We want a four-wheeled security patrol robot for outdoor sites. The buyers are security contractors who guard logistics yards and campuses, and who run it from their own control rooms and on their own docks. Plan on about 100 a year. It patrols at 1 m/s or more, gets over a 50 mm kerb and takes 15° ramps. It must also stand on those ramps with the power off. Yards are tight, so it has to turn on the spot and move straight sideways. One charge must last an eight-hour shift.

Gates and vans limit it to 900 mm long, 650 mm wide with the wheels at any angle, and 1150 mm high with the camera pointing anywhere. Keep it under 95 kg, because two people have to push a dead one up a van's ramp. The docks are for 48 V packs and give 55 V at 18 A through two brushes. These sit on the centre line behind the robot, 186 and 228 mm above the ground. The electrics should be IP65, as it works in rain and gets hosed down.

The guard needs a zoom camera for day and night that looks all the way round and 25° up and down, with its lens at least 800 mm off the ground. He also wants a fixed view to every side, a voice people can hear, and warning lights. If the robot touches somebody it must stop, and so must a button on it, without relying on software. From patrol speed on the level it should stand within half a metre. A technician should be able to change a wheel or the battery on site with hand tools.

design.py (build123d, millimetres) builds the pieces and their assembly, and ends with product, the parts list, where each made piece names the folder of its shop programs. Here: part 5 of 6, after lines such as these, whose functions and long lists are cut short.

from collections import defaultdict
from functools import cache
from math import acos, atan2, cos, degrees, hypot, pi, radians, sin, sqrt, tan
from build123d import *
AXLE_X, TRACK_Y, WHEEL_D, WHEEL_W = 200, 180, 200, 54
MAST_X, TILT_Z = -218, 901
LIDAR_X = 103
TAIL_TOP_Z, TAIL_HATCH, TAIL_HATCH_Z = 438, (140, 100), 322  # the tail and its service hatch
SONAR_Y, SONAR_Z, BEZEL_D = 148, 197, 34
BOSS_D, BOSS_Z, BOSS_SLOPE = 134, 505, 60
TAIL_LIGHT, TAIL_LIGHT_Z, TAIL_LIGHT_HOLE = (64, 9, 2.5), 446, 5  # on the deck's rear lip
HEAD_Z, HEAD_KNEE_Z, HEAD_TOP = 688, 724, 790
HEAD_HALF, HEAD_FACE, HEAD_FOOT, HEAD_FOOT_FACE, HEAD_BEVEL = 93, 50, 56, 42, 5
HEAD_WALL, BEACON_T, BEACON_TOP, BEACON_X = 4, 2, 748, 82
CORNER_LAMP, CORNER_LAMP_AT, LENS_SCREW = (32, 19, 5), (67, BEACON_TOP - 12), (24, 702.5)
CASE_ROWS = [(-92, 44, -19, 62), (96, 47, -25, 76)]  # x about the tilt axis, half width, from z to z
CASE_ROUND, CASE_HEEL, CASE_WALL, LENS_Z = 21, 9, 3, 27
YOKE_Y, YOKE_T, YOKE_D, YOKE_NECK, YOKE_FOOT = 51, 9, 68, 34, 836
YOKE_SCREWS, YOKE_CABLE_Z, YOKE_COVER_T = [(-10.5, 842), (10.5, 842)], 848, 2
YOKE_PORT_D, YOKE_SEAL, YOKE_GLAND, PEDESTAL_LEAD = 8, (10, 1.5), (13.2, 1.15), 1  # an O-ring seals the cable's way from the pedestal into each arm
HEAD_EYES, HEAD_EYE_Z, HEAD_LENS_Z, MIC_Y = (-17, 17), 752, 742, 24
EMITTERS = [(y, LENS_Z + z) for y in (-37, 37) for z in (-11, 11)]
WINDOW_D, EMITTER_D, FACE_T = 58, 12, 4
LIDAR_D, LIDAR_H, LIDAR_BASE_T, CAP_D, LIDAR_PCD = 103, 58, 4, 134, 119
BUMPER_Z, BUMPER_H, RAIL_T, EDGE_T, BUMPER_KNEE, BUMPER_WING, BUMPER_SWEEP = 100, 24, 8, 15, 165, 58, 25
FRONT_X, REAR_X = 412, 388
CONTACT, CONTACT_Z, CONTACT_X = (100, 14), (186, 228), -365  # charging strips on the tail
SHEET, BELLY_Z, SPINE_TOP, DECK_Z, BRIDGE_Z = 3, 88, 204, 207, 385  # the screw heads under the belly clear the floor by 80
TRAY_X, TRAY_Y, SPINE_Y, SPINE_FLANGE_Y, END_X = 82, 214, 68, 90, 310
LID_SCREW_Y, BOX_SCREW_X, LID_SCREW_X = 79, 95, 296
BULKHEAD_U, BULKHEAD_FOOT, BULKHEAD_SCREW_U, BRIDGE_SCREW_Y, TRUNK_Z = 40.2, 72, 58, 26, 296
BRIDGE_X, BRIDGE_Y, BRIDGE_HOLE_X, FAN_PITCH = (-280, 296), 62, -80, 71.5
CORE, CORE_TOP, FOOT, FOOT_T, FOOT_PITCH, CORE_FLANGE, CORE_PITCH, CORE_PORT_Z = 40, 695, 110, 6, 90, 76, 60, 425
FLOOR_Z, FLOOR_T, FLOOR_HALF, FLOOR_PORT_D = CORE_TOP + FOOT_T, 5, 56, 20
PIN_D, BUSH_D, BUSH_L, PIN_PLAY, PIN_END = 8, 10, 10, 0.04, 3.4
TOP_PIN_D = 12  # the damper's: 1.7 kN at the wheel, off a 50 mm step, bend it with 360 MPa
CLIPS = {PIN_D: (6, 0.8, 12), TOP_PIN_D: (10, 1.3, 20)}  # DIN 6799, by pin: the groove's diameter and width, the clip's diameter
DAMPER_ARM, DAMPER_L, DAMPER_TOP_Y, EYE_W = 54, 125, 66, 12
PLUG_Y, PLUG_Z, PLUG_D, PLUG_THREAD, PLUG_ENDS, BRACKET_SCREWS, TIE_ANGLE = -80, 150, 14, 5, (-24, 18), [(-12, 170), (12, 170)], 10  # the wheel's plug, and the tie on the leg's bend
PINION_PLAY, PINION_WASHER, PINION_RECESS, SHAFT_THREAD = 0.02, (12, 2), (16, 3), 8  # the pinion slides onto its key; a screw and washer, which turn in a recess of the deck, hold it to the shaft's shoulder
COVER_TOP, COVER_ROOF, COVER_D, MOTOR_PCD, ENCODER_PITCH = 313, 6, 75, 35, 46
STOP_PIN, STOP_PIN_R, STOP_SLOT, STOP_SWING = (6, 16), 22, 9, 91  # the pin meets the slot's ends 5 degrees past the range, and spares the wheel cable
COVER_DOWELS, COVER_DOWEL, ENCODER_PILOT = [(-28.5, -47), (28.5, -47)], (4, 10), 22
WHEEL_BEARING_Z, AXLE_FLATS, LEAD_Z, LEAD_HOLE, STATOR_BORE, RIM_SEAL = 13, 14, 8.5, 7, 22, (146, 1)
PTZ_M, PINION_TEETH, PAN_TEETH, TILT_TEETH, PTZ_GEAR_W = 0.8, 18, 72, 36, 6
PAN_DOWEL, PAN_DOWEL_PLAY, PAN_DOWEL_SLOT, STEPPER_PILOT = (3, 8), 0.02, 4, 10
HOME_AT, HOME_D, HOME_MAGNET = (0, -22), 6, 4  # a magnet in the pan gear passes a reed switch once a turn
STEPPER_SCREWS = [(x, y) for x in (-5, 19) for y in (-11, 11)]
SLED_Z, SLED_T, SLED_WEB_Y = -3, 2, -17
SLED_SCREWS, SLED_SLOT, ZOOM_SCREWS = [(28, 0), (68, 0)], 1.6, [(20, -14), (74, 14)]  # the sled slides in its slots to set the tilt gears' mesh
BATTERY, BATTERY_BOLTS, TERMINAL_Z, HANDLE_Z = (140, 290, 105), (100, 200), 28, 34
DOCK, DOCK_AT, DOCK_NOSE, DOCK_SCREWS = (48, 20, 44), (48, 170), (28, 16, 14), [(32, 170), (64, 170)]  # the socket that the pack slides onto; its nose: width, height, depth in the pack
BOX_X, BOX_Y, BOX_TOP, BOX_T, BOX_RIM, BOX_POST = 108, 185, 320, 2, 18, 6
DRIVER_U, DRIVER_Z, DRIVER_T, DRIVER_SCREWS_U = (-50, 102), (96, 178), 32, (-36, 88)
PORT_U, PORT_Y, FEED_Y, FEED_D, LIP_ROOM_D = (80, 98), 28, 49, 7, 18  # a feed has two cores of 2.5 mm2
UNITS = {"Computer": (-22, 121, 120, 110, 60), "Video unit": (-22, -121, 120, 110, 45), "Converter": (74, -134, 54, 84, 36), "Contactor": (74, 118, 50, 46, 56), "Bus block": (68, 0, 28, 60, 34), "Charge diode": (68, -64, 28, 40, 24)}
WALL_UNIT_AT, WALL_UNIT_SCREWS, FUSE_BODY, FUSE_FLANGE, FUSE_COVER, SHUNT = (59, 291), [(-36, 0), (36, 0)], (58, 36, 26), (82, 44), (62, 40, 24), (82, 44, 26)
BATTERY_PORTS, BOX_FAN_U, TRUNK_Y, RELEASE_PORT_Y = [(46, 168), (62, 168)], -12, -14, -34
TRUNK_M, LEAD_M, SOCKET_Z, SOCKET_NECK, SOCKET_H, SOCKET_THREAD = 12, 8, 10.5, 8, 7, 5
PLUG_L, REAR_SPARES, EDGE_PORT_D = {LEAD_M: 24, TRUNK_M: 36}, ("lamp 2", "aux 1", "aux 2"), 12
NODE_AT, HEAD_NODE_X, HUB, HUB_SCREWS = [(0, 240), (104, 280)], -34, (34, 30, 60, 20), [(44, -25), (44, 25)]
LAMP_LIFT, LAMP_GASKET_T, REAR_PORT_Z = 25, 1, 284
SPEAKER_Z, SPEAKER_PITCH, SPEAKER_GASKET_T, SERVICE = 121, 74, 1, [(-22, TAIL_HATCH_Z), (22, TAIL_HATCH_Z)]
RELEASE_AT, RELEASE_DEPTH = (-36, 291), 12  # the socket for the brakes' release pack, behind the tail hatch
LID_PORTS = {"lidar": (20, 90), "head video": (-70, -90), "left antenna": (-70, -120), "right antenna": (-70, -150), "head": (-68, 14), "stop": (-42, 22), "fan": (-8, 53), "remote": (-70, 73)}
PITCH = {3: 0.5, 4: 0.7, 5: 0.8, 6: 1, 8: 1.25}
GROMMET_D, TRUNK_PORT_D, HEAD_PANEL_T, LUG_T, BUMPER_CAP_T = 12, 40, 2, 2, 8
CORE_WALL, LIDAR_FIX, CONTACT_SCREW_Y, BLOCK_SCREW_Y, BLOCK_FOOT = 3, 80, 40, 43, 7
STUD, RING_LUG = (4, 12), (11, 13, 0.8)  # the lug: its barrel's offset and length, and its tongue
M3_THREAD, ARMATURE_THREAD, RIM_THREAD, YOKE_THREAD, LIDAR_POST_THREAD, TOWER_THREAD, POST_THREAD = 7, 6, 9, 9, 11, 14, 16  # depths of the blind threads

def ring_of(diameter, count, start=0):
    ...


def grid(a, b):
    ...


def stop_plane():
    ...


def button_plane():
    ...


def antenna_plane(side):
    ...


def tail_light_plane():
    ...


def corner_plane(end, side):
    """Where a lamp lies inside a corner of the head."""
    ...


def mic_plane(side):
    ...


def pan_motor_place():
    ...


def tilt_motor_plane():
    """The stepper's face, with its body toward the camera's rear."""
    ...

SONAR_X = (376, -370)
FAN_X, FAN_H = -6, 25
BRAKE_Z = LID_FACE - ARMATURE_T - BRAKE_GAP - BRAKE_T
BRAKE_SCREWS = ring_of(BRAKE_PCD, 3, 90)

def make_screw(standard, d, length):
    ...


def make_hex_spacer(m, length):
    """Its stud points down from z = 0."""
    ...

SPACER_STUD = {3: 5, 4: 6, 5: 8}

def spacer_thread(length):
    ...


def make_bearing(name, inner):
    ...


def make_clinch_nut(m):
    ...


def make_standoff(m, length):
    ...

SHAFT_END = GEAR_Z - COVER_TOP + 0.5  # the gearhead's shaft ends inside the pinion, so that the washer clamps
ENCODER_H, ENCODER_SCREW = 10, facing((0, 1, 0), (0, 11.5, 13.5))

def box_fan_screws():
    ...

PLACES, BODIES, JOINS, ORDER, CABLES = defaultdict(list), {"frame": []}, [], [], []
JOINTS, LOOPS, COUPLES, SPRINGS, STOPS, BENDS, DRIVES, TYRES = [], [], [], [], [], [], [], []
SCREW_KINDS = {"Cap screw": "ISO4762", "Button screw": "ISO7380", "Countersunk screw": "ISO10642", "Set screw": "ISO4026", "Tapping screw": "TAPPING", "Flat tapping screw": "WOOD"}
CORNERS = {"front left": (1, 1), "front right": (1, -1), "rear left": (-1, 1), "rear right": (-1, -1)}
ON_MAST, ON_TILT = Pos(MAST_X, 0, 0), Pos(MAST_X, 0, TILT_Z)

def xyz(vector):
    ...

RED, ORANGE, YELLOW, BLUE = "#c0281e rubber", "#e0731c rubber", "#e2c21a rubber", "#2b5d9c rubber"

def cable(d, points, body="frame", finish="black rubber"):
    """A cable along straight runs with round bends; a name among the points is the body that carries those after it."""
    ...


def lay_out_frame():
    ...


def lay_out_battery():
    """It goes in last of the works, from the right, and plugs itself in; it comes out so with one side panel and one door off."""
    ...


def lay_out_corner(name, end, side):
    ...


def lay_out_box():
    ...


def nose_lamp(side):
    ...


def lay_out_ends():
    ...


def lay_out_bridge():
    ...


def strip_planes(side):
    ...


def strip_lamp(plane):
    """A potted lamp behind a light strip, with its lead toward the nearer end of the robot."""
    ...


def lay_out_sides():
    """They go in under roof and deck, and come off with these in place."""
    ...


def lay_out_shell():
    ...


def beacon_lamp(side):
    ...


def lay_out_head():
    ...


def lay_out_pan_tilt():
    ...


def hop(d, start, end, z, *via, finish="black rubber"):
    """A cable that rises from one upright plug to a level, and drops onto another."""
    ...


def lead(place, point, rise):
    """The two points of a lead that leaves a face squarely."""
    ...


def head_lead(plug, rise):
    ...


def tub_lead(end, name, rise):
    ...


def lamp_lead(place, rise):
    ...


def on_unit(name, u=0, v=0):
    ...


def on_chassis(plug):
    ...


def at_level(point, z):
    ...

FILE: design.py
def lay_out_power():
    dock_z, driver_x, driver_z, driver_y = BELLY_Z + SHEET + DOCK[2], AXLE_X + DRIVER_U[0], sum(DRIVER_Z) / 2, SPINE_Y - SHEET - DRIVER_T
    (plus, minus), (fuse_x, fuse_z), end = BATTERY_PORTS, WALL_UNIT_AT, on_unit("Bus block", 9, 20)
    cable(6, [(*plus, dock_z), (*plus, fuse_z - FUSE_BODY[1] / 2)], finish=RED)
    cable(6, [(*minus, dock_z), (*minus, 250), (minus[0], 132, 286), at_level(end, 286), end])

    def fused(d, u, v, reach, end, *via, finish=RED):
        """A lead from the fuse holder's back, which runs level and drops onto a unit."""
        x, y, z = fuse_x + u, BOX_Y - FUSE_BODY[2], fuse_z + v
        cable(d, [(x, y, z), *[(x, y - reach, z)] * bool(reach), *[at_level(point, z) for point in (*via, end)], end], finish=finish)

    fused(5, 23, 3, 0, on_unit("Contactor", 8, 12))
    fused(5, 15, 12, 0, on_unit("Contactor", 0, -10))
    fused(9, -9, 11, 90, on_unit("Bus block", 0, 2), finish=ORANGE)  # four cores of 2.5 mm2, one for each driver
    fused(4, 25, -13, 10, on_unit("Converter", 23, 28), (100, 130), (100, -60), finish=ORANGE)
    fused(4, -7, -14, 160, on_unit("Charge diode", -9, 10))
    x, y, end = fuse_x + 30, BOX_T + SHUNT[2] - BOX_Y, on_unit("Bus block", 0, -16)
    cable(5, [(x, y, fuse_z), (x, -50, fuse_z), at_level(end, fuse_z), end], finish=ORANGE)
    for side in (1, -1):
        feed = lambda end, z: [(end * BOX_SCREW_X, side * FEED_Y, z), (end * BOX_SCREW_X, side * FEED_Y, driver_z), (end * driver_x, side * FEED_Y, driver_z)]
        cable(FEED_D, [(78, side * UNITS["Bus block"][3] / 2, 234), *feed(1, 234)], finish=ORANGE)
        start = on_unit("Bus block", -9, side * 25)
        cable(FEED_D, [start, at_level(start, 268), (-50, side * 30, 268), *feed(-1, 268)], finish=ORANGE)
    for end, plug in ((1, "front drivers"), (-1, "rear drivers")):
        cable(5, [on_chassis(plug), at_level(on_chassis(plug), 254), *[(72, 11.5, 254)] * (end > 0), (end * BOX_SCREW_X, 0, 254), (end * BOX_SCREW_X, 0, driver_z), (end * 175, 0, driver_z), (end * 175, driver_y, driver_z)])
        cable(5, [(end * AXLE_X, side * driver_y, driver_z) for side in (1, -1)])
    hop(4, on_unit("Converter", 18, 36), on_unit("Bus block", 8, -14), 270)
    cable(4, [(47, -150, 226), (38, -150, 226)], finish=ORANGE)
    hop(4, on_unit("Converter", -20, 36), on_chassis("supply"), 260, finish=ORANGE)
    hop(3, on_unit("Converter", -22, 28), on_chassis("brake supply"), 266, (40, -78), finish=ORANGE)
    hop(4, on_unit("Converter", -8, 36), on_unit("Computer", 54, -50), 285, (44, -40), (44, 40), finish=ORANGE)
    hop(3, on_unit("Converter", -20, -14), Vector(on_unit("Video unit", 48, -8)) + (0, 0, 22), 290, finish=ORANGE)
    hop(3, on_chassis("contactor"), on_unit("Contactor", -16, -15), 292, (42, 62))
    hop(3, on_chassis("computer"), on_unit("Computer", -20, -48), 282)
    fan = Vector(on_unit("Computer", BOX_FAN_U + 20, -40)) + (0, 0, FAN_H / 2)
    cable(2.5, [on_chassis("box fan"), at_level(on_chassis("box fan"), fan.Z), fan])
    hop(3, on_chassis("video"), on_unit("Video unit", -20, 48), 270)
    switch = lambda u: Vector(on_unit("Video unit", 14 + u, 30)) + (0, 0, 14)
    hop(4, switch(0), on_unit("Computer", 24, -48), 304, finish=BLUE)
    hop(4, switch(15), on_unit("Video unit", 32, -40), 296, finish=BLUE)
    # Charging: the dock's strips and the socket have a diode each, so neither the battery nor the other's charger makes them live
    socket, fork, lug_y = (-END_X - SHEET + 24, -SERVICE[1][0], TAIL_HATCH_Z), (-280, -6, REAR_PORT_Z - 4), -RING_LUG[0]
    for z, x, y in zip(CONTACT_Z, (-320, -328), (-9, -4)):
        cable(4, [(CONTACT_X + RING_LUG[1], lug_y, z), (x, lug_y, z), (x, lug_y, 250), (x, y, REAR_PORT_Z - 8), (-300, y, REAR_PORT_Z - 8), fork], finish=RED)
    end = on_unit("Charge diode", -8, -4)
    cable(FEED_D, [fork, (-262, -2, REAR_PORT_Z), (-92, -2, REAR_PORT_Z), (-10, -56, REAR_PORT_Z), at_level(end, REAR_PORT_Z), end], finish=ORANGE)
    end = on_unit("Charge diode", 8, 0)
    cable(FEED_D, [socket, (-236, *socket[1:]), (-160, 10, TRUNK_Z), (-92, 10, TRUNK_Z), (-10, -34, TRUNK_Z), at_level(end, TRUNK_Z), end], finish=ORANGE)
    hop(2, on_chassis("charge"), on_unit("Charge diode", -11, 3), 250, (-10, -61))
    cable(4, [(58, -44, 220), (58, -30, 220)])
    # The key switch enables the converter: with it off, the contactor is open, the brakes are on and nothing draws current
    key, end = (socket[0], SERVICE[1][0], TAIL_HATCH_Z), on_unit("Converter", 2, -14)
    cable(3, [key, (-236, key[1], key[2]), (-150, key[1], TRUNK_Z + 3), (-124, 34, TRUNK_Z), (-94, 34, TRUNK_Z), (-62, 34, 312), (-25, 30, 312), at_level(end, 312), end])
    (u, z), y = RELEASE_AT, RELEASE_PORT_Y
    cable(3, [(RELEASE_DEPTH - END_X - SHEET, -u, z), (-288, -u, z), (-272, 6, 306), (-252, -22, 306), (-152, -22, 306), (-124, y, TRUNK_Z), (-94, y, TRUNK_Z), at_level(on_chassis("release"), TRUNK_Z), on_chassis("release")], finish=YELLOW)
    # Up through the lid
    port = lambda name, z: (*LID_PORTS[name], z)
    cable(6, [port("lidar", on_unit("Computer")[2]), port("lidar", 440), (40, 0, 440), (LIDAR_X, 0, 440), (LIDAR_X, 0, BOSS_Z + LIDAR_BASE_T)], finish=BLUE)
    for side, name, radio, v in ((1, "left antenna", "Video unit", -2), (-1, "right antenna", "Video unit", 0), (1, "remote", "Computer", 2)):
        cable(3, [port(name, on_unit(radio)[2]), port(name, 438), *lead(antenna_plane(side).location, (0, v, 0), -26)[::-1]])
    cable(4, [on_chassis("stop"), port("stop", 345), (BRIDGE_HOLE_X, 14, 368), (BRIDGE_HOLE_X - 6, 14, 410), *lead(stop_plane().location, (0, 5, -42), -15)[::-1]], finish=YELLOW)
    cable(3, [on_chassis("fan"), port("fan", 362), (BRIDGE_HOLE_X + 15, 0, 362), (BRIDGE_HOLE_X + 15, 0, 402), (FAN_X - 40, 0, 402)])
    up_mast = lambda y, z: [(BRIDGE_HOLE_X - 8, y, 368), (BRIDGE_HOLE_X - 8, y, CORE_PORT_Z - 8), (MAST_X + 60, y, CORE_PORT_Z - 1), (MAST_X, y, CORE_PORT_Z - 1), (MAST_X, y, z)]
    cable(5, [on_chassis("head"), port("head", 340), *up_mast(3, 738), *head_lead("trunk", 22)[::-1]])
    hub = (MAST_X + HUB[0] + 4, -4, FLOOR_Z + FLOOR_T + HUB[3])
    cable(5, [switch(-15), at_level(switch(-15), 294), port("head video", 294), port("head video", 356), *up_mast(-4, 745), at_level(hub, 745), hub], finish=BLUE)


def lay_out_end_leads():
    x, edge_plug = END_X + SHEET + SOCKET_Z, EDGE_T + RAIL_T + 1 + SOCKET_H + PLUG_L[LEAD_M]
    for end, plug, via, rise in ((1, "front", [(250, TRUNK_Y, TRUNK_Z), (292, 0, 334)], 18), (-1, "rear", [(-270, TRUNK_Y, TRUNK_Z)], 20)):
        cable(5, [on_chassis(plug), at_level(on_chassis(plug), TRUNK_Z), (end * BOX_SCREW_X, TRUNK_Y, TRUNK_Z), *via, *tub_lead(end, "trunk", rise)[::-1]])
    for side, nose, strip, sonar in ((-1, "lamp 1", "lamp 3", "sonar 1"), (1, "lamp 2", "lamp 4", "sonar 2")):
        start, lamp = tub_lead(1, nose, 10), lamp_lead(nose_lamp(side) * Pos(0, 0, LAMP_LIFT), 14)
        cable(2.5, [*start, at_level(lamp[0], start[1].Z), *lamp])
        cable(2.5, [*tub_lead(1, strip, 10), (x, side * 70, 166), (322, side * 110, 224), (322, side * 198, 224), (300, side * 214, 228), *lamp_lead(strip_lamp(strip_planes(side)[0]), 12)])
        cable(2.5, [*tub_lead(1, sonar, 18), (x, side * 50, 158), (330, side * 70, 128), (330, side * SONAR_Y, 128), (330, side * SONAR_Y, SONAR_Z), (SONAR_X[0] - 30, side * SONAR_Y, SONAR_Z)])
    left_strip, right_strip = ([(-324, side * 214, 250), (-300, side * 226, 250), *lamp_lead(strip_lamp(strip_planes(side)[1]), 12)] for side in (1, -1))
    left_sonar, right_sonar = ([(-330, side * SONAR_Y, 160), (-330, side * SONAR_Y, SONAR_Z), (SONAR_X[1] + 30, side * SONAR_Y, SONAR_Z)] for side in (1, -1))
    cable(2.5, [*tub_lead(-1, "lamp 4", 26), *right_strip])
    cable(2.5, [*tub_lead(-1, "sonar 2", 18), (-330, -186, 160), *right_sonar])
    for name, onward in (("lamp 3", [(-330, 170, 248), *left_strip]), ("sonar 1", [(-330, 110, 260), (-330, 110, 160), *left_sonar])):
        start = tub_lead(-1, name, 9)
        cable(2.5, [*start, (-341, start[1].Y, start[1].Z), (-341, 60, start[1].Z), *onward])
    cable(3, [*tub_lead(1, "edge", 13), (347, -4, 163), (347, 0, BUMPER_Z), (FRONT_X - edge_plug, 0, BUMPER_Z)], finish=YELLOW)
    cable(3, [*tub_lead(-1, "edge", 13), (-318, -180, 148), (-320, 0, 148), (-320, 0, BUMPER_Z), (edge_plug - REAR_X, 0, BUMPER_Z)], finish=YELLOW)
    cable(2.5, [*tub_lead(-1, "lamp 1", 12), (-338, -36, 266), (-336, -39, 292), (-322, -39, 306), (-319, -39, 380), (-300, -30, TAIL_LIGHT_Z), *lead(tail_light_plane().location, (0, 0, 0), -25)[::-1]])
    start = tub_lead(1, "aux 1", 0)[0]
    cable(2.5, [start, at_level(start, SPEAKER_Z + 30)])
    cable(3, [*tub_lead(1, "aux 2", 36), (318, 22, 400), *lead(button_plane().location, (0, 0, -28), -16)[::-1]])


def lay_out_head_leads():
    p, hub_z = lambda x, y, z: (MAST_X + x, y, z), FLOOR_Z + FLOOR_T + HUB[3]
    back, fork = HEAD_HALF - HEAD_WALL - 14, p(0, 14, TILT_Z + 20)  # at the fork the slip ring's cores part, for zoom block, tilt stepper and emitters
    for side, lamp, emitters in ((1, "lamp 2", EMITTERS[2:]), (-1, "lamp 1", EMITTERS[:2])):
        cable(2, [p(back, side * HEAD_EYES[1], HEAD_EYE_Z), p(44, side * HEAD_EYES[1], HEAD_EYE_Z), p(44, side * HEAD_EYES[1], hub_z)])
        cable(2, [p(8, side * back, HEAD_LENS_Z), p(8, side * 50, HEAD_LENS_Z), p(26, side * 24, HEAD_LENS_Z), p(26, side * 24, hub_z)])
        cable(2, [*lead(ON_MAST * mic_plane(side).location, (0, 0, -7), -7), p(HUB[0] + HUB[1] / 2, side * MIC_Y, hub_z - 6)])
        cable(2, [*head_lead(lamp, 17), *lamp_lead(beacon_lamp(side), 16)])
        for end in (1, -1):  # the corner lamps share the beacon's plug
            cable(1.5, [*lead(ON_MAST * corner_plane(end, side).location, (0, 0, -CORNER_LAMP[2]), -7), *lamp_lead(beacon_lamp(side), 16)])
        (y, low), (_, high) = emitters
        ends = [p(CASE_ROWS[1][0] - FACE_T - 2, y, TILT_Z + z) for z in (low, high)]
        cable(1.5, [fork, p(6, 14 + 6 * side, TILT_Z + high), p(6, side * 32, TILT_Z + high), p(74, y, TILT_Z + high), ends[1]], "tilt")
        cable(1.5, [ends[1], p(78, y, TILT_Z + high), p(78, y, TILT_Z + low), ends[0]], "tilt")
    cable(2, [p(-back, 8, HEAD_LENS_Z + 8), p(-10, 12, HEAD_LENS_Z + 8), p(26, 12, HEAD_LENS_Z + 8), p(26, 12, hub_z)])
    hop(2, head_lead("lamp 3", 0)[0], p(26, -14, hub_z), 734, finish=ORANGE)
    under = HEAD_TOP - SHEET
    cable(3, [*head_lead("aux 1", 16), *lead(ON_MAST * pan_motor_place(), (40, 0, -28), -10)[::-1]])
    cable(2, [*head_lead("sonar 1", 34), p(*HOME_AT, 756), p(*HOME_AT, under - 8)])
    cable(2.5, [*head_lead("aux 2", 40), p(0, 5, 758), p(0, 5, under - 2)], finish=ORANGE)
    cable(2.5, [p(34, 5, hub_z), p(34, 5, 764), p(4, -3, 764), p(4, -3, under - 2)], finish=BLUE)
    # From the slip ring up the left arm, and through its trunnion
    arm_y = YOKE_Y + YOKE_T - 2
    cable(3, [p(0, 0, under + 36), p(0, 0, YOKE_CABLE_Z - 2.4), p(0, arm_y, YOKE_CABLE_Z - 2.4), p(0, arm_y, TILT_Z + 1), p(0, 40, TILT_Z + 1), "tilt", p(0, 14, TILT_Z + 1), p(0, 14, TILT_Z + 34), p(12, 14, TILT_Z + 34)], "pan")
    motor_top = tilt_motor_plane().origin.Z + 16
    cable(2, [fork, p(-4, 14, TILT_Z + 46), p(-20, -6, TILT_Z + 46), p(-20, -6, TILT_Z + motor_top)], "tilt")


@cache
def part(piece):
    """The shape of a piece, by its name."""
    kind, _, size = piece.rpartition(" ")
    if kind in SCREW_KINDS:
        return make_screw(SCREW_KINDS[kind], *(float(n) for n in size.lstrip("M").split("x")))
    if kind == "Spacer":
        return make_hex_spacer(*(int(n) for n in size[1:].split("x")))
    if kind in ("Clinch nut", "Standoff"):
        return (make_standoff if kind == "Standoff" else make_clinch_nut)(*(int(n) for n in size[1:].split("x")))
    if kind.startswith("Bearing"):
        return make_bearing(kind.split()[1], size == "inner")
    return globals()["make_" + FOLDERS.get(piece, piece.lower().replace(" ", "_"))]()


FOLDERS = {"Red lens": "warning_lens", "Blue lens": "warning_lens"}
WHITE, BLUE_GREY, DARK, BLACK = "#ececf0 paint", "#3f5568 paint", "#2a2f35 paint", "#1b1c1e paint"
# The S355 is the cold-forming grade, S355MC
STEEL, SHAFT, BRASS, PLATE, BAR, BARE = "structural steel S355", "steel C45", "brass C360", "aluminium 5052-H32", "aluminium 6061-T6", "aluminium"
PIN_STEEL = "alloy steel 42CrMo4"  # quenched and tempered as sold: it yields at 900 MPa
CASTING, BRASS_SHEET = "aluminium A356", "brass C260"
MADE = [
    ("ABS", WHITE, "Left side, Right side, Nose, Nose hatch, Tail, Tail hatch"),
    ("ABS", BLUE_GREY, "Roof, Deck"),
    ("ABS", "#26272a plastic", "Wheel cover"),
    ("PC", "#111214 plastic", "Visor, Left wing, Right wing"),
    ("resin", "#d0120e plastic", "Red lens"),
    ("resin", "#1226b8 plastic", "Blue lens"),
    ("acrylic", "#19e6f0 plastic", "Light strip"),
    ("acrylic", "#111214 plastic", "Head panel"),
    ("resin", "#ffffff plastic", "Left light line, Right light line"),
    ("PA12", BLUE_GREY, "Mast cover, Mast back"),
    ("PA12", DARK, "Head shell, Head back"),
    ("PA12", WHITE, "Camera hood"),
    ("PA12", "black plastic", "Contact block, Node tub, Mast collar"),
    ("felt", "grey fabric", "Drag washer"),
    ("rubber EPDM", "black rubber", "Lamp gasket, Speaker gasket"),
    ("foam", "black rubber", "Box gasket, Hatch gasket, Pan gasket"),  # closed-cell EPDM
    ("stainless steel 304", "stainless steel", "Axle spacer, Brake shim"),
    ("stainless steel 430", "stainless steel", "Hatch keeper"),
    (PIN_STEEL, "zinc steel", "Long pin, Short pin, Damper pin"),
    (STEEL, BLACK, "Battery tray, Battery guide, Battery door, Bumper gusset, Spine, Front plate, Rear plate, Bulkhead, Leg, Bumper rail, Front post, Rear post"),
    (SHAFT, "blackened steel", "Axle, Inner spacer"),
    (PIN_STEEL, "blackened steel", "Steering gear, Steering pinion"),  # their flanks bear 700 MPa at the rated torque
    (SHAFT, "nickel", "Kingpin"),
    ("spring steel", "#c0281e paint", "Spring, Rear spring"),
    (BRASS, "brass", "Pan gear, Tilt gear, Stepper pinion"),
    (BRASS_SHEET, "nickel", "Contact strip"),  # about 1.5 milliohm at the dock's brush: 0.5 W at 18 A
    (PLATE, BARE, "Spine lid, Belly hatch, Bridge, Panel lug, Visor lug, Camera sled, Head floor, Pan plate, Bumper cap, Plug bracket"),
    (PLATE, BLACK, "Electronics box, Box rim, Box lid"),  # black, to radiate
    (BAR, BLACK, "Box corner"),
    (PLATE, WHITE, "Yoke cover"),
    (PLATE, "#3a3b3e paint", "Camera face"),
    (CASTING, "#b9b9be paint", "Camera case"),
    (BAR, BARE, "Tower post, Mast core, Mast foot, Mast flange, Lidar post, Suspension arm, Long spacer, Short spacer, Steering housing, Gear cover, Seal ring, Outer spacer, Pan spindle, Sensor bezel"),
    (BAR, "#26272a aluminium", "Rim, Outer lid, Inner lid"),
    (BAR, WHITE, "Pan base, Pedestal, Yoke arm"),
    (BAR, BLUE_GREY, "Lidar base, Lidar cap"),
    ("FR4", "green", "Chassis board, Node board, Lamp board"),
]


def thread(d, start, end, male=False, pitch=None):
    return {"male": male, "d": d, "pitch": pitch or PITCH[d], "from": xyz(start), "to": xyz(end)}


def taps(m, points, z, depth):
    return [thread(m, (x, y, z), (x, y, z + depth)) for x, y in points]


def socket_thread(m):
    return [thread(m, (0, 0, SOCKET_H), (0, 0, 1), pitch=1)]


def plug_thread(m):
    return [thread(m, (0, 0, 0), (0, 0, -SOCKET_THREAD), True, 1)]


def unit(name, finish, grams, material="aluminium", threads=()):
    return {"bought": name, "finish": finish, "material": material, "grams": grams, **({"threads": list(threads)} if threads else {})}


PANEL_THREAD = [thread(22, (0, 0, 0), (0, 0, -14), True, 1)]
GEARMOTOR, STEPPER = "brushless servo motor 48 V 100 W with 25:1 gearhead and Hall sensors, IP65", "worm-geared stepper motor NEMA 11 30:1 12 V 6 W with 1.2 Nm slip clutch, driver and home sensor"
HUB_MOTOR, BRAKE = "frameless outer-rotor motor 48 V 250 W 12 Nm with Hall sensors", "power-off permanent-magnet brake 8 Nm 24 V 10 W"
ENCODER, DAMPER, SLIP_RING = "absolute magnetic hollow-shaft encoder 14 bit IP65 with set-screw hub", "oil damper 125 mm with eyes 8 and 12, end stops and bump rubber", "capsule slip ring 18 ways 2 A with Ethernet"
BOUGHT = {
    "Battery": unit("sealed lithium battery pack 48 V 30 Ah IP67 with protection board, thermistor, handle and blind-mate plug", "#2b5d9c plastic", 9000, "ABS", taps(6, grid(*BATTERY_BOLTS), 0, 12)),
    "Battery socket": unit("floating blind-mate socket 2 poles 80 A IP67", "black plastic", 70, "PBT-GF30", taps(5, DOCK_SCREWS, 0, 10)),
    "Servo driver": unit("two-channel servo driver 48 V 15 A, 30 A peak, CANopen, with STO, two direction-inhibit inputs and brake feed-through", "black aluminium", 420, threads=taps(4, [(u - sum(DRIVER_U) / 2, 0) for u in DRIVER_SCREWS_U], 0, 8)),
    "Computer": unit("fanless navigation computer 24 V 35 W with inertial unit and remote receiver", "black aluminium", 950, threads=taps(4, box_fan_screws(), UNITS["Computer"][4], -7)),
    "Video unit": unit("mobile video recorder 24 V 12 W, four channels, 4G/5G and GNSS", "#55595e paint", 600),
    "Converter": unit("DC-DC converter 48 V to 24 V 5 A and 12 V 8 A, with remote enable and current limit", BARE, 280),
    "Contactor": unit("DC contactor 100 A with precharge and mirror contact, coil 12 V 4 W", "black plastic", 250),
    "Bus block": unit("terminal block 80 A, four ways and return bar", "grey plastic", 110),
    "Fuse holder": unit("panel fuse holder IP67 with flange seal and clip-on cover, fuses 58 V: 60 A, 25 A, 10 A and four of 20 A", "#c0281e plastic", 130, "PBT-GF30"),
    "Shunt regulator": unit("shunt regulator 56 V with dump resistor 10 ohm", BARE, 180, threads=taps(4, WALL_UNIT_SCREWS, 0, -8)),
    "Charge diode": unit("dual ideal diode module 60 V 25 A, two inputs, powered by its inputs, with inhibit", BARE, 55),
    "Network switch": unit("Ethernet switch 5 ports 12 V 2 W", "#55595e paint", 130),
    "Wheel stator": unit(HUB_MOTOR, "copper", 1450, "steel"),
    "Magnet ring": unit(HUB_MOTOR, "steel", 660, "steel"),
    "Brake magnet": unit(BRAKE, "steel", 340, "steel", taps(3, BRAKE_SCREWS, BRAKE_Z, M3_THREAD)),
    "Brake armature": unit(BRAKE, "steel", 85, "steel"),
    "Wheel plug": unit("hub motor plug and socket IP67, 3 power and 11 signal pins, 15 A", "black plastic", 20, "PA6", [thread(PLUG_D, (0, 0, LUG_T), (0, 0, -PLUG_THREAD), True, 1)]),
    "Socket nut": unit("panel nut M14x1", "brass", 2, "brass", [thread(PLUG_D, (0, 0, 0), (0, 0, 3), pitch=1)]),
    "Cable tie": {**unit("cable tie 4.5 x 200", "black plastic", 1, "PA6"), "flexible": True},
    "Encoder disc": unit("ring encoder 1024 lines", "black plastic", 15, "steel"),
    "Encoder head": unit("ring encoder 1024 lines", "green plastic", 5, "ABS"),
    "Tyre": unit("solid tyre 200 x 54", "#232426 rubber", 600, "rubber"),
    "Gearmotor case": unit(GEARMOTOR, "black aluminium", 950, threads=taps(4, ring_of(MOTOR_PCD, 4, 45), 0, 8)),
    "Gearmotor shaft": unit(GEARMOTOR, "steel", 40, "steel", taps(3, [(0, 0)], SHAFT_END, SHAFT_THREAD)),
    "Pinion washer": unit("shaft end washer 3.2 x 12 x 2", "blackened steel", 1.6, "steel"),
    "Steering encoder": unit(ENCODER, BARE, 35),
    "Encoder hub": unit(ENCODER, BARE, 7, threads=[thread(3, ENCODER_SCREW.offset(-0.5).origin, ENCODER_SCREW.offset(-4).origin)]),
    "Damper rod": unit(DAMPER, "chrome", 45, "steel"),
    "Damper body": unit(DAMPER, "black aluminium", 65, threads=[thread(20, (0, 0, DAMPER_L - 14), (0, 0, 70), True, 1)]),
    "Bump rubber": unit(DAMPER, "black rubber", 5, "rubber NR"),
    "Stepper case": unit(STEPPER, "#55595e paint", 190, threads=taps(3, STEPPER_SCREWS, 0, -6)),
    "Stepper shaft": unit(STEPPER, "steel", 7, "steel"),
    "Slip ring": unit(SLIP_RING, "black plastic", 10, "ABS"),
    "Slip ring rotor": unit(SLIP_RING, "black plastic", 3, "ABS"),
    "Zoom block": unit("network zoom camera block 1080p 30x 12 V 5 W", "black aluminium", 260, threads=taps(3, [*ZOOM_SCREWS, *SLED_SCREWS], SLED_Z + SLED_T, 6)),
    "Camera window": unit("coated camera window 58 mm with rim", "#1c1d24 plastic", 25, "glass"),
    "Emitter": unit("infrared emitter 12 V 1 W with lens", "#d8d8dc plastic", 2, "acrylic"),
    "Strip lamp": unit("potted LED bar 120 mm 12 V 1.5 W IP67 with sealed plug", "#f4f4f4 plastic", 12, "PC"),
    "Corner lamp": unit("potted LED module 12 V 1 W IP67", "#f4f4f4 plastic", 5, "PC"),
    "Nose lamp": unit("potted LED board 84 x 12 mm 12 V IP65 with sealed plug", "#f4f4f4 plastic", 6, "PC"),
    "Tail light": unit("LED marker light 64 mm red 12 V 0.5 W IP67", "#d0120e plastic", 5, "PC"),
    "Front camera": unit("board camera 1080p 5 V 1 W", "black plastic", 18, "ABS"),
    "Side camera": unit("fisheye camera 1080p 5 V 1 W", "#15161c plastic", 25, "ABS"),
    "Camera hub": unit("camera encoder 5 inputs with Ethernet switch 12 V 4 W", "#55595e paint", 45),
    "Microphone": unit("waterproof microphone 10 mm", "#55595e plastic", 2, "ABS"),
    "Lidar": unit("lidar 16 lines 24 V 9 W IP65", "#101018 plastic", 800, threads=taps(4, ring_of(LIDAR_FIX, 3), 0, 8)),
    "Sonar": unit("ultrasonic sensor 12 V 22 mm IP65", "#4a4b4f plastic", 18, "ABS"),
    "Antenna": unit("flat 4G/5G, GNSS and 2.4 GHz antenna IP65", "#2f3f4e plastic", 25, "ABS"),
    "Stop button": unit("stop button 22 mm IP65, twist to release, two break contacts 10 A", "#4a4f57 paint", 70, threads=PANEL_THREAD),
    "Power button": unit("push button 22 mm IP65 with light ring", "chrome", 40, "stainless steel", PANEL_THREAD),
    "Main switch": unit("key switch 22 mm IP65, off and on", "black plastic", 35, "ABS", PANEL_THREAD),
    "Charge socket": unit("charge socket 22 mm 20 A IP65 with cap", "black plastic", 25, "ABS", PANEL_THREAD),
    "Release socket": unit("panel socket 14 mm 2 poles 5 A IP67 with cap", "black plastic", 10, "PA6", [thread(PLUG_D, (0, 0, 0), (0, 0, -8), True, 1)]),
    "Trunk socket": unit("panel socket M12 8 poles 2 A IP67 with wires", "nickel", 14, "brass", socket_thread(TRUNK_M)),
    "Lead socket": unit("panel socket M8 4 poles 3 A IP67 with wires", "nickel", 6, "brass", socket_thread(LEAD_M)),
    "Edge socket": unit("panel socket M8 3 poles 3 A IP67 with wires", "nickel", 6, "brass", socket_thread(LEAD_M)),
    "Trunk plug": unit("moulded plug M12 8 poles 2 A IP67", "black plastic", 12, "PA6", plug_thread(TRUNK_M)),
    "Lead plug": unit("moulded plug M8 4 poles 3 A IP67", "black plastic", 4, "PA6", plug_thread(LEAD_M)),
    "Edge plug": unit("moulded plug M8 3 poles 3 A IP67", "black plastic", 4, "PA6", plug_thread(LEAD_M)),
    "Socket cap": unit("blanking cap M8 IP67", "black plastic", 1, "PA6", plug_thread(LEAD_M)),
    "Panel nut": unit("panel nut M22x1", "brass", 6, "brass", [thread(22, (0, 0, 0), (0, 0, 4), pitch=1)]),
    "Speaker": unit("horn speaker with amplifier 12 V 10 W IP66", "black plastic", 170, "ABS"),
    "Fan": unit("fan 80 mm 12 V 2 W IP65", "black plastic", 85, "PBT-GF30"),
    "Safety edge": unit("safety edge 24 x 15 IP65 with normally closed contact chain 1 A", "#2c2d30 rubber", 170, "rubber EPDM"),
    "Grommet": unit("sealing grommet 12 mm IP67", "black rubber", 1, "rubber EPDM"),
    "Large grommet": unit("grommet 20 mm", "black rubber", 2, "rubber EPDM"),
    "Trunk grommet": unit("grommet 40 mm", "black rubber", 4, "rubber EPDM"),
    "Axle grommet": unit("sealing bush 10 mm IP67 for 7 mm cable", "black rubber", 0.4, "rubber EPDM"),
    "Rail bush": unit("push-in bush 12 mm", "black rubber", 1, "rubber EPDM"),
    "Seam strip": unit("self-adhesive sealing strip 16 x 2", "black rubber", 15, "rubber EPDM"),
    "Roof buffer": unit("rubber buffer 16 x 7 with M4 stud", "black rubber", 3, "rubber NR", [thread(4, (0, 0, 0), (0, 0, -6), True)]),
    "Pot magnet": unit("pot magnet 16 mm with M5 stud, 30 N", "nickel", 10, "steel", [thread(5, (0, 0, 0), (0, 0, -SPACER_STUD[5]), True)]),
    "Ring lug": unit("crimp ring lug M4 4 mm2", "tin", 2, "copper"),
    "Pan seal": unit("shaft seal 28x37x4", "black rubber", 3, "rubber NBR"),
    "Trunnion seal": unit("shaft seal 24x32x4", "black rubber", 2, "rubber NBR"),
    "Home switch": unit("reed switch in a 6 mm barrel", "black plastic", 2, "ABS"),
    "Axle seal": unit("shaft seal 22x32x4", "black rubber", 3, "rubber NBR"),
    "Kingpin seal": unit("shaft seal 30x42x7", "black rubber", 7, "rubber NBR"),
    "Bush": unit("flanged plain bush 8x10x10", "#d8c98a plastic", 1, "acetal (POM)"),
    "Key": unit("parallel key DIN 6885 5x5x14", "steel", 3, "steel"),
    "Hub circlip": {**unit("circlip DIN 472 35x1.5", "blackened steel", 4, "spring steel"), "flexible": True},
    "Compression limiter": unit("headed compression limiter M4, 8 x 4", "stainless steel", 2, "stainless steel"),
    "Sealing washer": unit("bonded sealing washer 3.1 x 10, stainless with EPDM face", "stainless steel", 0.6, "stainless steel"),
    "Locknut": unit("locknut KM4 M20x1", "steel", 19, "steel", [thread(20, (0, 0, 0), (0, 0, 6), pitch=1)]),
    "Axle nut": {"bought": "ISO4035 M16x1.5"},
    "Lock nut M8": {"bought": "ISO7040 M8"},
    "Stop pin": {"bought": "ISO2338 {}x{}".format(*STOP_PIN)},
    "Cover dowel": {"bought": "ISO2338 {}x{}".format(*COVER_DOWEL)},
    "Pan dowel": {"bought": "ISO2338 {}x{}".format(*PAN_DOWEL)},
    "Clinch stud": {"bought": "STUD M{}x{}".format(*STUD), "finish": "stainless steel"},
    "Stud nut": {"bought": f"ISO4032 M{STUD[0]}", "finish": "stainless steel"},
    "Rim seal": {"bought": "ORING {}x{}".format(*RIM_SEAL)},
    "Home magnet": {"bought": f"MAGNET {HOME_MAGNET}x{PTZ_GEAR_W}"},
    "Yoke seal": {"bought": "ORING {}x{}".format(*YOKE_SEAL)},
    "Pin clip": {"bought": f"DIN6799 {CLIPS[PIN_D][0]}"},
    "Damper clip": {"bought": f"DIN6799 {CLIPS[TOP_PIN_D][0]}"},
}


def entry(piece):
    kind, _, size = piece.rpartition(" ")
    if kind in SCREW_KINDS:
        return {"bought": f"{SCREW_KINDS[kind]} {size}", "finish": "stainless steel"}
    if kind == "Spacer":
        m, length = (int(n) for n in size[1:].split("x"))
        return unit(f"hex spacer {size}, male and female", "stainless steel", round(m * m * length / 70, 1), "stainless steel", [thread(m, (0, 0, 0), (0, 0, -SPACER_STUD[m]), True), thread(m, (0, 0, length), (0, 0, length - spacer_thread(length)))])
    if kind in ("Clinch nut", "Standoff"):
        return {"bought": f"{kind.split()[0].upper()} {size}"}
    if kind.startswith("Bearing"):
        return {"bought": kind.upper() + " 2RS C3" * ("6003" in kind)}  # the wheels' aluminium seats shrink in frost
    if piece in BOUGHT:
        return BOUGHT[piece]
    material, finish = next(row[:2] for row in MADE if piece in row[2].split(", "))
    return {"folder": FOLDERS.get(piece, piece.lower().replace(" ", "_")), "material": material, "finish": finish}


def lay_out():
    lay_out_frame()
    for name, (end, side) in CORNERS.items():
        lay_out_corner(name, end, side)
    for stage in (lay_out_box, lay_out_ends, lay_out_bridge, lay_out_battery, lay_out_shell, lay_out_sides, lay_out_head, lay_out_pan_tilt, lay_out_power, lay_out_end_leads, lay_out_head_leads):
        stage()


SPIN = round(degrees(atan2(AXLE_X, TRACK_Y)))  # the wheels' angle for turning on the spot

if __name__ == "__main__":
    lay_out()
    assembly = Compound(children=[
        *[place * part("Battery tray") for place in PLACES["Battery tray"]],  # Battery tray
        *[place * part("Battery guide") for place in PLACES["Battery guide"]],  # Battery guide
        *[place * part("Spine") for place in PLACES["Spine"]],  # Spine
        *[place * part("Clinch nut M5") for place in PLACES["Clinch nut M5"]],  # Clinch nut M5
        *[place * part("Standoff M4x5") for place in PLACES["Standoff M4x5"]],  # Standoff M4x5
        *[place * part("Front plate") for place in PLACES["Front plate"]],  # Front plate
        *[place * part("Bumper gusset") for place in PLACES["Bumper gusset"]],  # Bumper gusset
        *[place * part("Rear plate") for place in PLACES["Rear plate"]],  # Rear plate
        *[place * part("Battery socket") for place in PLACES["Battery socket"]],  # Battery socket
        *[place * part("Button screw M5x10") for place in PLACES["Button screw M5x10"]],  # Button screw M5x10
        *[place * part("Trunk grommet") for place in PLACES["Trunk grommet"]],  # Trunk grommet
        *[place * part("Spine lid") for place in PLACES["Spine lid"]],  # Spine lid
        *[place * part("Servo driver") for place in PLACES["Servo driver"]],  # Servo driver
        *[place * part("Button screw M4x10") for place in PLACES["Button screw M4x10"]],  # Button screw M4x10
        *[place * part("Hatch gasket") for place in PLACES["Hatch gasket"]],  # Hatch gasket
        *[place * part("Belly hatch") for place in PLACES["Belly hatch"]],  # Belly hatch
        *[place * part("Button screw M4x6") for place in PLACES["Button screw M4x6"]],  # Button screw M4x6
        *[place * part("Grommet") for place in PLACES["Grommet"]],  # Grommet
        *[place * part("Bulkhead") for place in PLACES["Bulkhead"]],  # Bulkhead
        *[place * part("Tower post") for place in PLACES["Tower post"]],  # Tower post
        *[place * part("Button screw M6x12") for place in PLACES["Button screw M6x12"]],  # Button screw M6x12
        *[place * part("Button screw M5x12") for place in PLACES["Button screw M5x12"]],  # Button screw M5x12
        *[place * part("Suspension arm") for place in PLACES["Suspension arm"]],  # Suspension arm
        *[place * part("Bush") for place in PLACES["Bush"]],  # Bush
        *[place * part("Long pin") for place in PLACES["Long pin"]],  # Long pin
        *[place * part("Pin clip") for place in PLACES["Pin clip"]],  # Pin clip
        *[place * part("Damper rod") for place in PLACES["Damper rod"]],  # Damper rod
        *[place * part("Damper body") for place in PLACES["Damper body"]],  # Damper body
        *[place * part("Bump rubber") for place in PLACES["Bump rubber"]],  # Bump rubber
        *[place * part("Spring") for place in PLACES["Spring"]],  # Spring

        *[place * part("Locknut") for place in PLACES["Locknut"]],  # Locknut
        *[place * part("Short spacer") for place in PLACES["Short spacer"]],  # Short spacer
        *[place * part("Short pin") for place in PLACES["Short pin"]],  # Short pin
        *[place * part("Long spacer") for place in PLACES["Long spacer"]],  # Long spacer
        *[place * part("Damper pin") for place in PLACES["Damper pin"]],  # Damper pin
        *[place * part("Damper clip") for place in PLACES["Damper clip"]],  # Damper clip
        *[place * part("Steering housing") for place in PLACES["Steering housing"]],  # Steering housing
        *[place * part("Bearing 6005 inner") for place in PLACES["Bearing 6005 inner"]],  # Bearing 6005 inner
        *[place * part("Bearing 6005 outer") for place in PLACES["Bearing 6005 outer"]],  # Bearing 6005 outer
        *[place * part("Outer spacer") for place in PLACES["Outer spacer"]],  # Outer spacer
        *[place * part("Inner spacer") for place in PLACES["Inner spacer"]],  # Inner spacer
        *[place * part("Seal ring") for place in PLACES["Seal ring"]],  # Seal ring
        *[place * part("Countersunk screw M3x8") for place in PLACES["Countersunk screw M3x8"]],  # Countersunk screw M3x8
        *[place * part("Kingpin seal") for place in PLACES["Kingpin seal"]],  # Kingpin seal
        *[place * part("Kingpin") for place in PLACES["Kingpin"]],  # Kingpin
        *[place * part("Key") for place in PLACES["Key"]],  # Key
        *[place * part("Steering gear") for place in PLACES["Steering gear"]],  # Steering gear
        *[place * part("Stop pin") for place in PLACES["Stop pin"]],  # Stop pin
        *[place * part("Cover dowel") for place in PLACES["Cover dowel"]],  # Cover dowel
        *[place * part("Gear cover") for place in PLACES["Gear cover"]],  # Gear cover
        *[place * part("Gearmotor case") for place in PLACES["Gearmotor case"]],  # Gearmotor case
        *[place * part("Gearmotor shaft") for place in PLACES["Gearmotor shaft"]],  # Gearmotor shaft
        *[place * part("Countersunk screw M4x12") for place in PLACES["Countersunk screw M4x12"]],  # Countersunk screw M4x12
        *[place * part("Steering pinion") for place in PLACES["Steering pinion"]],  # Steering pinion
        *[place * part("Pinion washer") for place in PLACES["Pinion washer"]],  # Pinion washer
        *[place * part("Cap screw M4x35") for place in PLACES["Cap screw M4x35"]],  # Cap screw M4x35
        *[place * part("Steering encoder") for place in PLACES["Steering encoder"]],  # Steering encoder
        *[place * part("Encoder hub") for place in PLACES["Encoder hub"]],  # Encoder hub
        *[place * part("Set screw M3x4") for place in PLACES["Set screw M3x4"]],  # Set screw M3x4
        *[place * part("Button screw M3x8") for place in PLACES["Button screw M3x8"]],  # Button screw M3x8
        *[place * part("Leg") for place in PLACES["Leg"]],  # Leg
        *[place * part("Countersunk screw M6x16") for place in PLACES["Countersunk screw M6x16"]],  # Countersunk screw M6x16
        *[place * part("Axle") for place in PLACES["Axle"]],  # Axle
        *[place * part("Wheel stator") for place in PLACES["Wheel stator"]],  # Wheel stator
        *[place * part("Brake shim") for place in PLACES["Brake shim"]],  # Brake shim
        *[place * part("Brake magnet") for place in PLACES["Brake magnet"]],  # Brake magnet
        *[place * part("Cap screw M3x10") for place in PLACES["Cap screw M3x10"]],  # Cap screw M3x10
        *[place * part("Encoder head") for place in PLACES["Encoder head"]],  # Encoder head
        *[place * part("Axle grommet") for place in PLACES["Axle grommet"]],  # Axle grommet
        *[place * part("Inner lid") for place in PLACES["Inner lid"]],  # Inner lid
        *[place * part("Bearing 6003 inner") for place in PLACES["Bearing 6003 inner"]],  # Bearing 6003 inner
        *[place * part("Bearing 6003 outer") for place in PLACES["Bearing 6003 outer"]],  # Bearing 6003 outer
        *[place * part("Hub circlip") for place in PLACES["Hub circlip"]],  # Hub circlip
        *[place * part("Encoder disc") for place in PLACES["Encoder disc"]],  # Encoder disc
        *[place * part("Axle seal") for place in PLACES["Axle seal"]],  # Axle seal
        *[place * part("Rim seal") for place in PLACES["Rim seal"]],  # Rim seal
        *[place * part("Axle spacer") for place in PLACES["Axle spacer"]],  # Axle spacer
        *[place * part("Rim") for place in PLACES["Rim"]],  # Rim
        *[place * part("Magnet ring") for place in PLACES["Magnet ring"]],  # Magnet ring
        *[place * part("Outer lid") for place in PLACES["Outer lid"]],  # Outer lid
        *[place * part("Brake armature") for place in PLACES["Brake armature"]],  # Brake armature
        *[place * part("Tyre") for place in PLACES["Tyre"]],  # Tyre
        *[place * part("Wheel cover") for place in PLACES["Wheel cover"]],  # Wheel cover
        *[place * part("Axle nut") for place in PLACES["Axle nut"]],  # Axle nut
        *[place * part("Plug bracket") for place in PLACES["Plug bracket"]],  # Plug bracket
        *[place * part("Button screw M4x8") for place in PLACES["Button screw M4x8"]],  # Button screw M4x8
        *[place * part("Wheel plug") for place in PLACES["Wheel plug"]],  # Wheel plug
        *[place * part("Socket nut") for place in PLACES["Socket nut"]],  # Socket nut
        *[place * part("Cable tie") for place in PLACES["Cable tie"]],  # Cable tie
        *[place * part("Rear spring") for place in PLACES["Rear spring"]],  # Rear spring
        *[place * part("Electronics box") for place in PLACES["Electronics box"]],  # Electronics box
        *[place * part("Clinch nut M4") for place in PLACES["Clinch nut M4"]],  # Clinch nut M4
        *[place * part("Standoff M3x10") for place in PLACES["Standoff M3x10"]],  # Standoff M3x10
        *[place * part("Box corner") for place in PLACES["Box corner"]],  # Box corner
        *[place * part("Box rim") for place in PLACES["Box rim"]],  # Box rim
        *[place * part("Standoff M4x4") for place in PLACES["Standoff M4x4"]],  # Standoff M4x4
        *[place * part("Computer") for place in PLACES["Computer"]],  # Computer
        *[place * part("Video unit") for place in PLACES["Video unit"]],  # Video unit
        *[place * part("Converter") for place in PLACES["Converter"]],  # Converter
        *[place * part("Contactor") for place in PLACES["Contactor"]],  # Contactor
        *[place * part("Bus block") for place in PLACES["Bus block"]],  # Bus block
        *[place * part("Charge diode") for place in PLACES["Charge diode"]],  # Charge diode
        *[place * part("Fuse holder") for place in PLACES["Fuse holder"]],  # Fuse holder
        *[place * part("Shunt regulator") for place in PLACES["Shunt regulator"]],  # Shunt regulator
        *[place * part("Fan") for place in PLACES["Fan"]],  # Fan
        *[place * part("Cap screw M4x30") for place in PLACES["Cap screw M4x30"]],  # Cap screw M4x30
        *[place * part("Network switch") for place in PLACES["Network switch"]],  # Network switch
        *[place * part("Chassis board") for place in PLACES["Chassis board"]],  # Chassis board
        *[place * part("Button screw M3x6") for place in PLACES["Button screw M3x6"]],  # Button screw M3x6
        *[place * part("Box gasket") for place in PLACES["Box gasket"]],  # Box gasket
        *[place * part("Box lid") for place in PLACES["Box lid"]],  # Box lid
        *[place * part("Spacer M4x135") for place in PLACES["Spacer M4x135"]],  # Spacer M4x135
        *[place * part("Roof buffer") for place in PLACES["Roof buffer"]],  # Roof buffer
        *[place * part("Spacer M4x147") for place in PLACES["Spacer M4x147"]],  # Spacer M4x147
        *[place * part("Node tub") for place in PLACES["Node tub"]],  # Node tub
        *[place * part("Node board") for place in PLACES["Node board"]],  # Node board
        *[place * part("Lead socket") for place in PLACES["Lead socket"]],  # Lead socket
        *[place * part("Edge socket") for place in PLACES["Edge socket"]],  # Edge socket
        *[place * part("Trunk socket") for place in PLACES["Trunk socket"]],  # Trunk socket
        *[place * part("Lead plug") for place in PLACES["Lead plug"]],  # Lead plug
        *[place * part("Edge plug") for place in PLACES["Edge plug"]],  # Edge plug
        *[place * part("Trunk plug") for place in PLACES["Trunk plug"]],  # Trunk plug
        *[place * part("Socket cap") for place in PLACES["Socket cap"]],  # Socket cap
        *[place * part("Spacer M3x25") for place in PLACES["Spacer M3x25"]],  # Spacer M3x25
        *[place * part("Nose lamp") for place in PLACES["Nose lamp"]],  # Nose lamp
        *[place * part("Speaker gasket") for place in PLACES["Speaker gasket"]],  # Speaker gasket
        *[place * part("Speaker") for place in PLACES["Speaker"]],  # Speaker
        *[place * part("Main switch") for place in PLACES["Main switch"]],  # Main switch
        *[place * part("Panel nut") for place in PLACES["Panel nut"]],  # Panel nut
        *[place * part("Charge socket") for place in PLACES["Charge socket"]],  # Charge socket
        *[place * part("Release socket") for place in PLACES["Release socket"]],  # Release socket
        *[place * part("Contact block") for place in PLACES["Contact block"]],  # Contact block
        *[place * part("Contact strip") for place in PLACES["Contact strip"]],  # Contact strip
        *[place * part("Clinch stud") for place in PLACES["Clinch stud"]],  # Clinch stud
        *[place * part("Ring lug") for place in PLACES["Ring lug"]],  # Ring lug
        *[place * part("Stud nut") for place in PLACES["Stud nut"]],  # Stud nut
        *[place * part("Flat tapping screw 3.5x16") for place in PLACES["Flat tapping screw 3.5x16"]],  # Flat tapping screw 3.5x16
        *[place * part("Bridge") for place in PLACES["Bridge"]],  # Bridge
        *[place * part("Mast foot") for place in PLACES["Mast foot"]],  # Mast foot
        *[place * part("Mast core") for place in PLACES["Mast core"]],  # Mast core
        *[place * part("Mast flange") for place in PLACES["Mast flange"]],  # Mast flange
        *[place * part("Large grommet") for place in PLACES["Large grommet"]],  # Large grommet
        *[place * part("Cap screw M8x20") for place in PLACES["Cap screw M8x20"]],  # Cap screw M8x20
        *[place * part("Lock nut M8") for place in PLACES["Lock nut M8"]],  # Lock nut M8
        *[place * part("Lidar post") for place in PLACES["Lidar post"]],  # Lidar post
        *[place * part("Spacer M4x100") for place in PLACES["Spacer M4x100"]],  # Spacer M4x100
        *[place * part("Spacer M4x50") for place in PLACES["Spacer M4x50"]],  # Spacer M4x50
        *[place * part("Battery") for place in PLACES["Battery"]],  # Battery
        *[place * part("Battery door") for place in PLACES["Battery door"]],  # Battery door
        *[place * part("Spacer M5x26") for place in PLACES["Spacer M5x26"]],  # Spacer M5x26
        *[place * part("Spacer M5x38") for place in PLACES["Spacer M5x38"]],  # Spacer M5x38
        *[place * part("Spacer M5x10") for place in PLACES["Spacer M5x10"]],  # Spacer M5x10
        *[place * part("Spacer M5x25") for place in PLACES["Spacer M5x25"]],  # Spacer M5x25
        *[place * part("Nose") for place in PLACES["Nose"]],  # Nose
        *[place * part("Visor") for place in PLACES["Visor"]],  # Visor
        *[place * part("Visor lug") for place in PLACES["Visor lug"]],  # Visor lug
        *[place * part("Left light line") for place in PLACES["Left light line"]],  # Left light line
        *[place * part("Right light line") for place in PLACES["Right light line"]],  # Right light line
        *[place * part("Sensor bezel") for place in PLACES["Sensor bezel"]],  # Sensor bezel
        *[place * part("Sonar") for place in PLACES["Sonar"]],  # Sonar
        *[place * part("Nose hatch") for place in PLACES["Nose hatch"]],  # Nose hatch
        *[place * part("Tail") for place in PLACES["Tail"]],  # Tail
        *[place * part("Tail hatch") for place in PLACES["Tail hatch"]],  # Tail hatch
        *[place * part("Spacer M5x15") for place in PLACES["Spacer M5x15"]],  # Spacer M5x15
        *[place * part("Pot magnet") for place in PLACES["Pot magnet"]],  # Pot magnet
        *[place * part("Hatch keeper") for place in PLACES["Hatch keeper"]],  # Hatch keeper
        *[place * part("Bumper rail") for place in PLACES["Bumper rail"]],  # Bumper rail
        *[place * part("Front post") for place in PLACES["Front post"]],  # Front post
        *[place * part("Rail bush") for place in PLACES["Rail bush"]],  # Rail bush
        *[place * part("Safety edge") for place in PLACES["Safety edge"]],  # Safety edge
        *[place * part("Bumper cap") for place in PLACES["Bumper cap"]],  # Bumper cap
        *[place * part("Button screw M8x16") for place in PLACES["Button screw M8x16"]],  # Button screw M8x16
        *[place * part("Rear post") for place in PLACES["Rear post"]],  # Rear post
        *[place * part("Deck") for place in PLACES["Deck"]],  # Deck
        *[place * part("Spacer M5x50") for place in PLACES["Spacer M5x50"]],  # Spacer M5x50
        *[place * part("Antenna") for place in PLACES["Antenna"]],  # Antenna
        *[place * part("Tail light") for place in PLACES["Tail light"]],  # Tail light
        *[place * part("Mast collar") for place in PLACES["Mast collar"]],  # Mast collar
        *[place * part("Seam strip") for place in PLACES["Seam strip"]],  # Seam strip
        *[place * part("Roof") for place in PLACES["Roof"]],  # Roof
        *[place * part("Stop button") for place in PLACES["Stop button"]],  # Stop button
        *[place * part("Power button") for place in PLACES["Power button"]],  # Power button
        *[place * part("Lidar base") for place in PLACES["Lidar base"]],  # Lidar base
        *[place * part("Lidar") for place in PLACES["Lidar"]],  # Lidar
        *[place * part("Countersunk screw M4x10") for place in PLACES["Countersunk screw M4x10"]],  # Countersunk screw M4x10
        *[place * part("Lidar cap") for place in PLACES["Lidar cap"]],  # Lidar cap
        *[place * part("Spacer M5x20") for place in PLACES["Spacer M5x20"]],  # Spacer M5x20
        *[place * part("Left side") for place in PLACES["Left side"]],  # Left side
        *[place * part("Left wing") for place in PLACES["Left wing"]],  # Left wing
        *[place * part("Light strip") for place in PLACES["Light strip"]],  # Light strip
        *[place * part("Lamp gasket") for place in PLACES["Lamp gasket"]],  # Lamp gasket
        *[place * part("Strip lamp") for place in PLACES["Strip lamp"]],  # Strip lamp
        *[place * part("Panel lug") for place in PLACES["Panel lug"]],  # Panel lug
        *[place * part("Right side") for place in PLACES["Right side"]],  # Right side
        *[place * part("Right wing") for place in PLACES["Right wing"]],  # Right wing
        *[place * part("Mast cover") for place in PLACES["Mast cover"]],  # Mast cover
        *[place * part("Mast back") for place in PLACES["Mast back"]],  # Mast back
        *[place * part("Tapping screw 3.5x16") for place in PLACES["Tapping screw 3.5x16"]],  # Tapping screw 3.5x16
        *[place * part("Head floor") for place in PLACES["Head floor"]],  # Head floor
        *[place * part("Camera hub") for place in PLACES["Camera hub"]],  # Camera hub
        *[place * part("Cap screw M3x25") for place in PLACES["Cap screw M3x25"]],  # Cap screw M3x25
        *[place * part("Spacer M3x8") for place in PLACES["Spacer M3x8"]],  # Spacer M3x8
        *[place * part("Spacer M4x80") for place in PLACES["Spacer M4x80"]],  # Spacer M4x80
        *[place * part("Head shell") for place in PLACES["Head shell"]],  # Head shell
        *[place * part("Compression limiter") for place in PLACES["Compression limiter"]],  # Compression limiter
        *[place * part("Front camera") for place in PLACES["Front camera"]],  # Front camera
        *[place * part("Side camera") for place in PLACES["Side camera"]],  # Side camera
        *[place * part("Microphone") for place in PLACES["Microphone"]],  # Microphone
        *[place * part("Lamp board") for place in PLACES["Lamp board"]],  # Lamp board
        *[place * part("Corner lamp") for place in PLACES["Corner lamp"]],  # Corner lamp
        *[place * part("Head back") for place in PLACES["Head back"]],  # Head back
        *[place * part("Red lens") for place in PLACES["Red lens"]],  # Red lens
        *[place * part("Tapping screw 2.2x6.5") for place in PLACES["Tapping screw 2.2x6.5"]],  # Tapping screw 2.2x6.5
        *[place * part("Head panel") for place in PLACES["Head panel"]],  # Head panel
        *[place * part("Blue lens") for place in PLACES["Blue lens"]],  # Blue lens
        *[place * part("Camera case") for place in PLACES["Camera case"]],  # Camera case
        *[place * part("Bearing 6804 inner") for place in PLACES["Bearing 6804 inner"]],  # Bearing 6804 inner
        *[place * part("Bearing 6804 outer") for place in PLACES["Bearing 6804 outer"]],  # Bearing 6804 outer
        *[place * part("Trunnion seal") for place in PLACES["Trunnion seal"]],  # Trunnion seal
        *[place * part("Yoke arm") for place in PLACES["Yoke arm"]],  # Yoke arm
        *[place * part("Yoke seal") for place in PLACES["Yoke seal"]],  # Yoke seal
        *[place * part("Tilt gear") for place in PLACES["Tilt gear"]],  # Tilt gear
        *[place * part("Camera sled") for place in PLACES["Camera sled"]],  # Camera sled
        *[place * part("Stepper case") for place in PLACES["Stepper case"]],  # Stepper case
        *[place * part("Stepper shaft") for place in PLACES["Stepper shaft"]],  # Stepper shaft
        *[place * part("Stepper pinion") for place in PLACES["Stepper pinion"]],  # Stepper pinion
        *[place * part("Zoom block") for place in PLACES["Zoom block"]],  # Zoom block
        *[place * part("Sealing washer") for place in PLACES["Sealing washer"]],  # Sealing washer
        *[place * part("Cap screw M3x12") for place in PLACES["Cap screw M3x12"]],  # Cap screw M3x12
        *[place * part("Pan base") for place in PLACES["Pan base"]],  # Pan base
        *[place * part("Bearing 6805 inner") for place in PLACES["Bearing 6805 inner"]],  # Bearing 6805 inner
        *[place * part("Bearing 6805 outer") for place in PLACES["Bearing 6805 outer"]],  # Bearing 6805 outer
        *[place * part("Pan seal") for place in PLACES["Pan seal"]],  # Pan seal
        *[place * part("Drag washer") for place in PLACES["Drag washer"]],  # Drag washer
        *[place * part("Pan dowel") for place in PLACES["Pan dowel"]],  # Pan dowel
        *[place * part("Pan spindle") for place in PLACES["Pan spindle"]],  # Pan spindle
        *[place * part("Pedestal") for place in PLACES["Pedestal"]],  # Pedestal
        *[place * part("Countersunk screw M3x10") for place in PLACES["Countersunk screw M3x10"]],  # Countersunk screw M3x10
        *[place * part("Pan gear") for place in PLACES["Pan gear"]],  # Pan gear
        *[place * part("Home magnet") for place in PLACES["Home magnet"]],  # Home magnet
        *[place * part("Pan plate") for place in PLACES["Pan plate"]],  # Pan plate
        *[place * part("Home switch") for place in PLACES["Home switch"]],  # Home switch
        *[place * part("Slip ring") for place in PLACES["Slip ring"]],  # Slip ring
        *[place * part("Slip ring rotor") for place in PLACES["Slip ring rotor"]],  # Slip ring rotor
        *[place * part("Camera face") for place in PLACES["Camera face"]],  # Camera face
        *[place * part("Camera window") for place in PLACES["Camera window"]],  # Camera window
        *[place * part("Emitter") for place in PLACES["Emitter"]],  # Emitter
        *[place * part("Camera hood") for place in PLACES["Camera hood"]],  # Camera hood
        *[place * part("Countersunk screw M4x16") for place in PLACES["Countersunk screw M4x16"]],  # Countersunk screw M4x16
        *[place * part("Yoke cover") for place in PLACES["Yoke cover"]],  # Yoke cover
        *[place * part("Pan gasket") for place in PLACES["Pan gasket"]],  # Pan gasket
        *[place * part("Cap screw M4x16") for place in PLACES["Cap screw M4x16"]],  # Cap screw M4x16
    ])
    product = {
        "name": "Four-wheel security patrol robot",
        "yearly": 100,
        "pieces": {piece: entry(piece) for piece in PLACES},
        "bodies": BODIES,
        # Threadlocker on every screw and locknut in metal, which also seals the holes into box, spines, wheels and camera, isn't listed
        # Nor is the sealant under the gear covers and in the head's seam, or the lacquer on the boards
        "joins": JOINS,
        "joints": JOINTS,
        "loops": LOOPS,
        "couples": COUPLES,
        "springs": SPRINGS,
        "stops": STOPS,
        "bends": BENDS,
        "drives": DRIVES,
        "rolls": {"along": [1, 0, 0], "wheels": TYRES},
        "tools": [{"on": "Camera window-1", "at": [MAST_X + CASE_ROWS[1][0], 0, TILT_Z + LENS_Z], "payload_kg": 0}],  # it carries only its own sensors
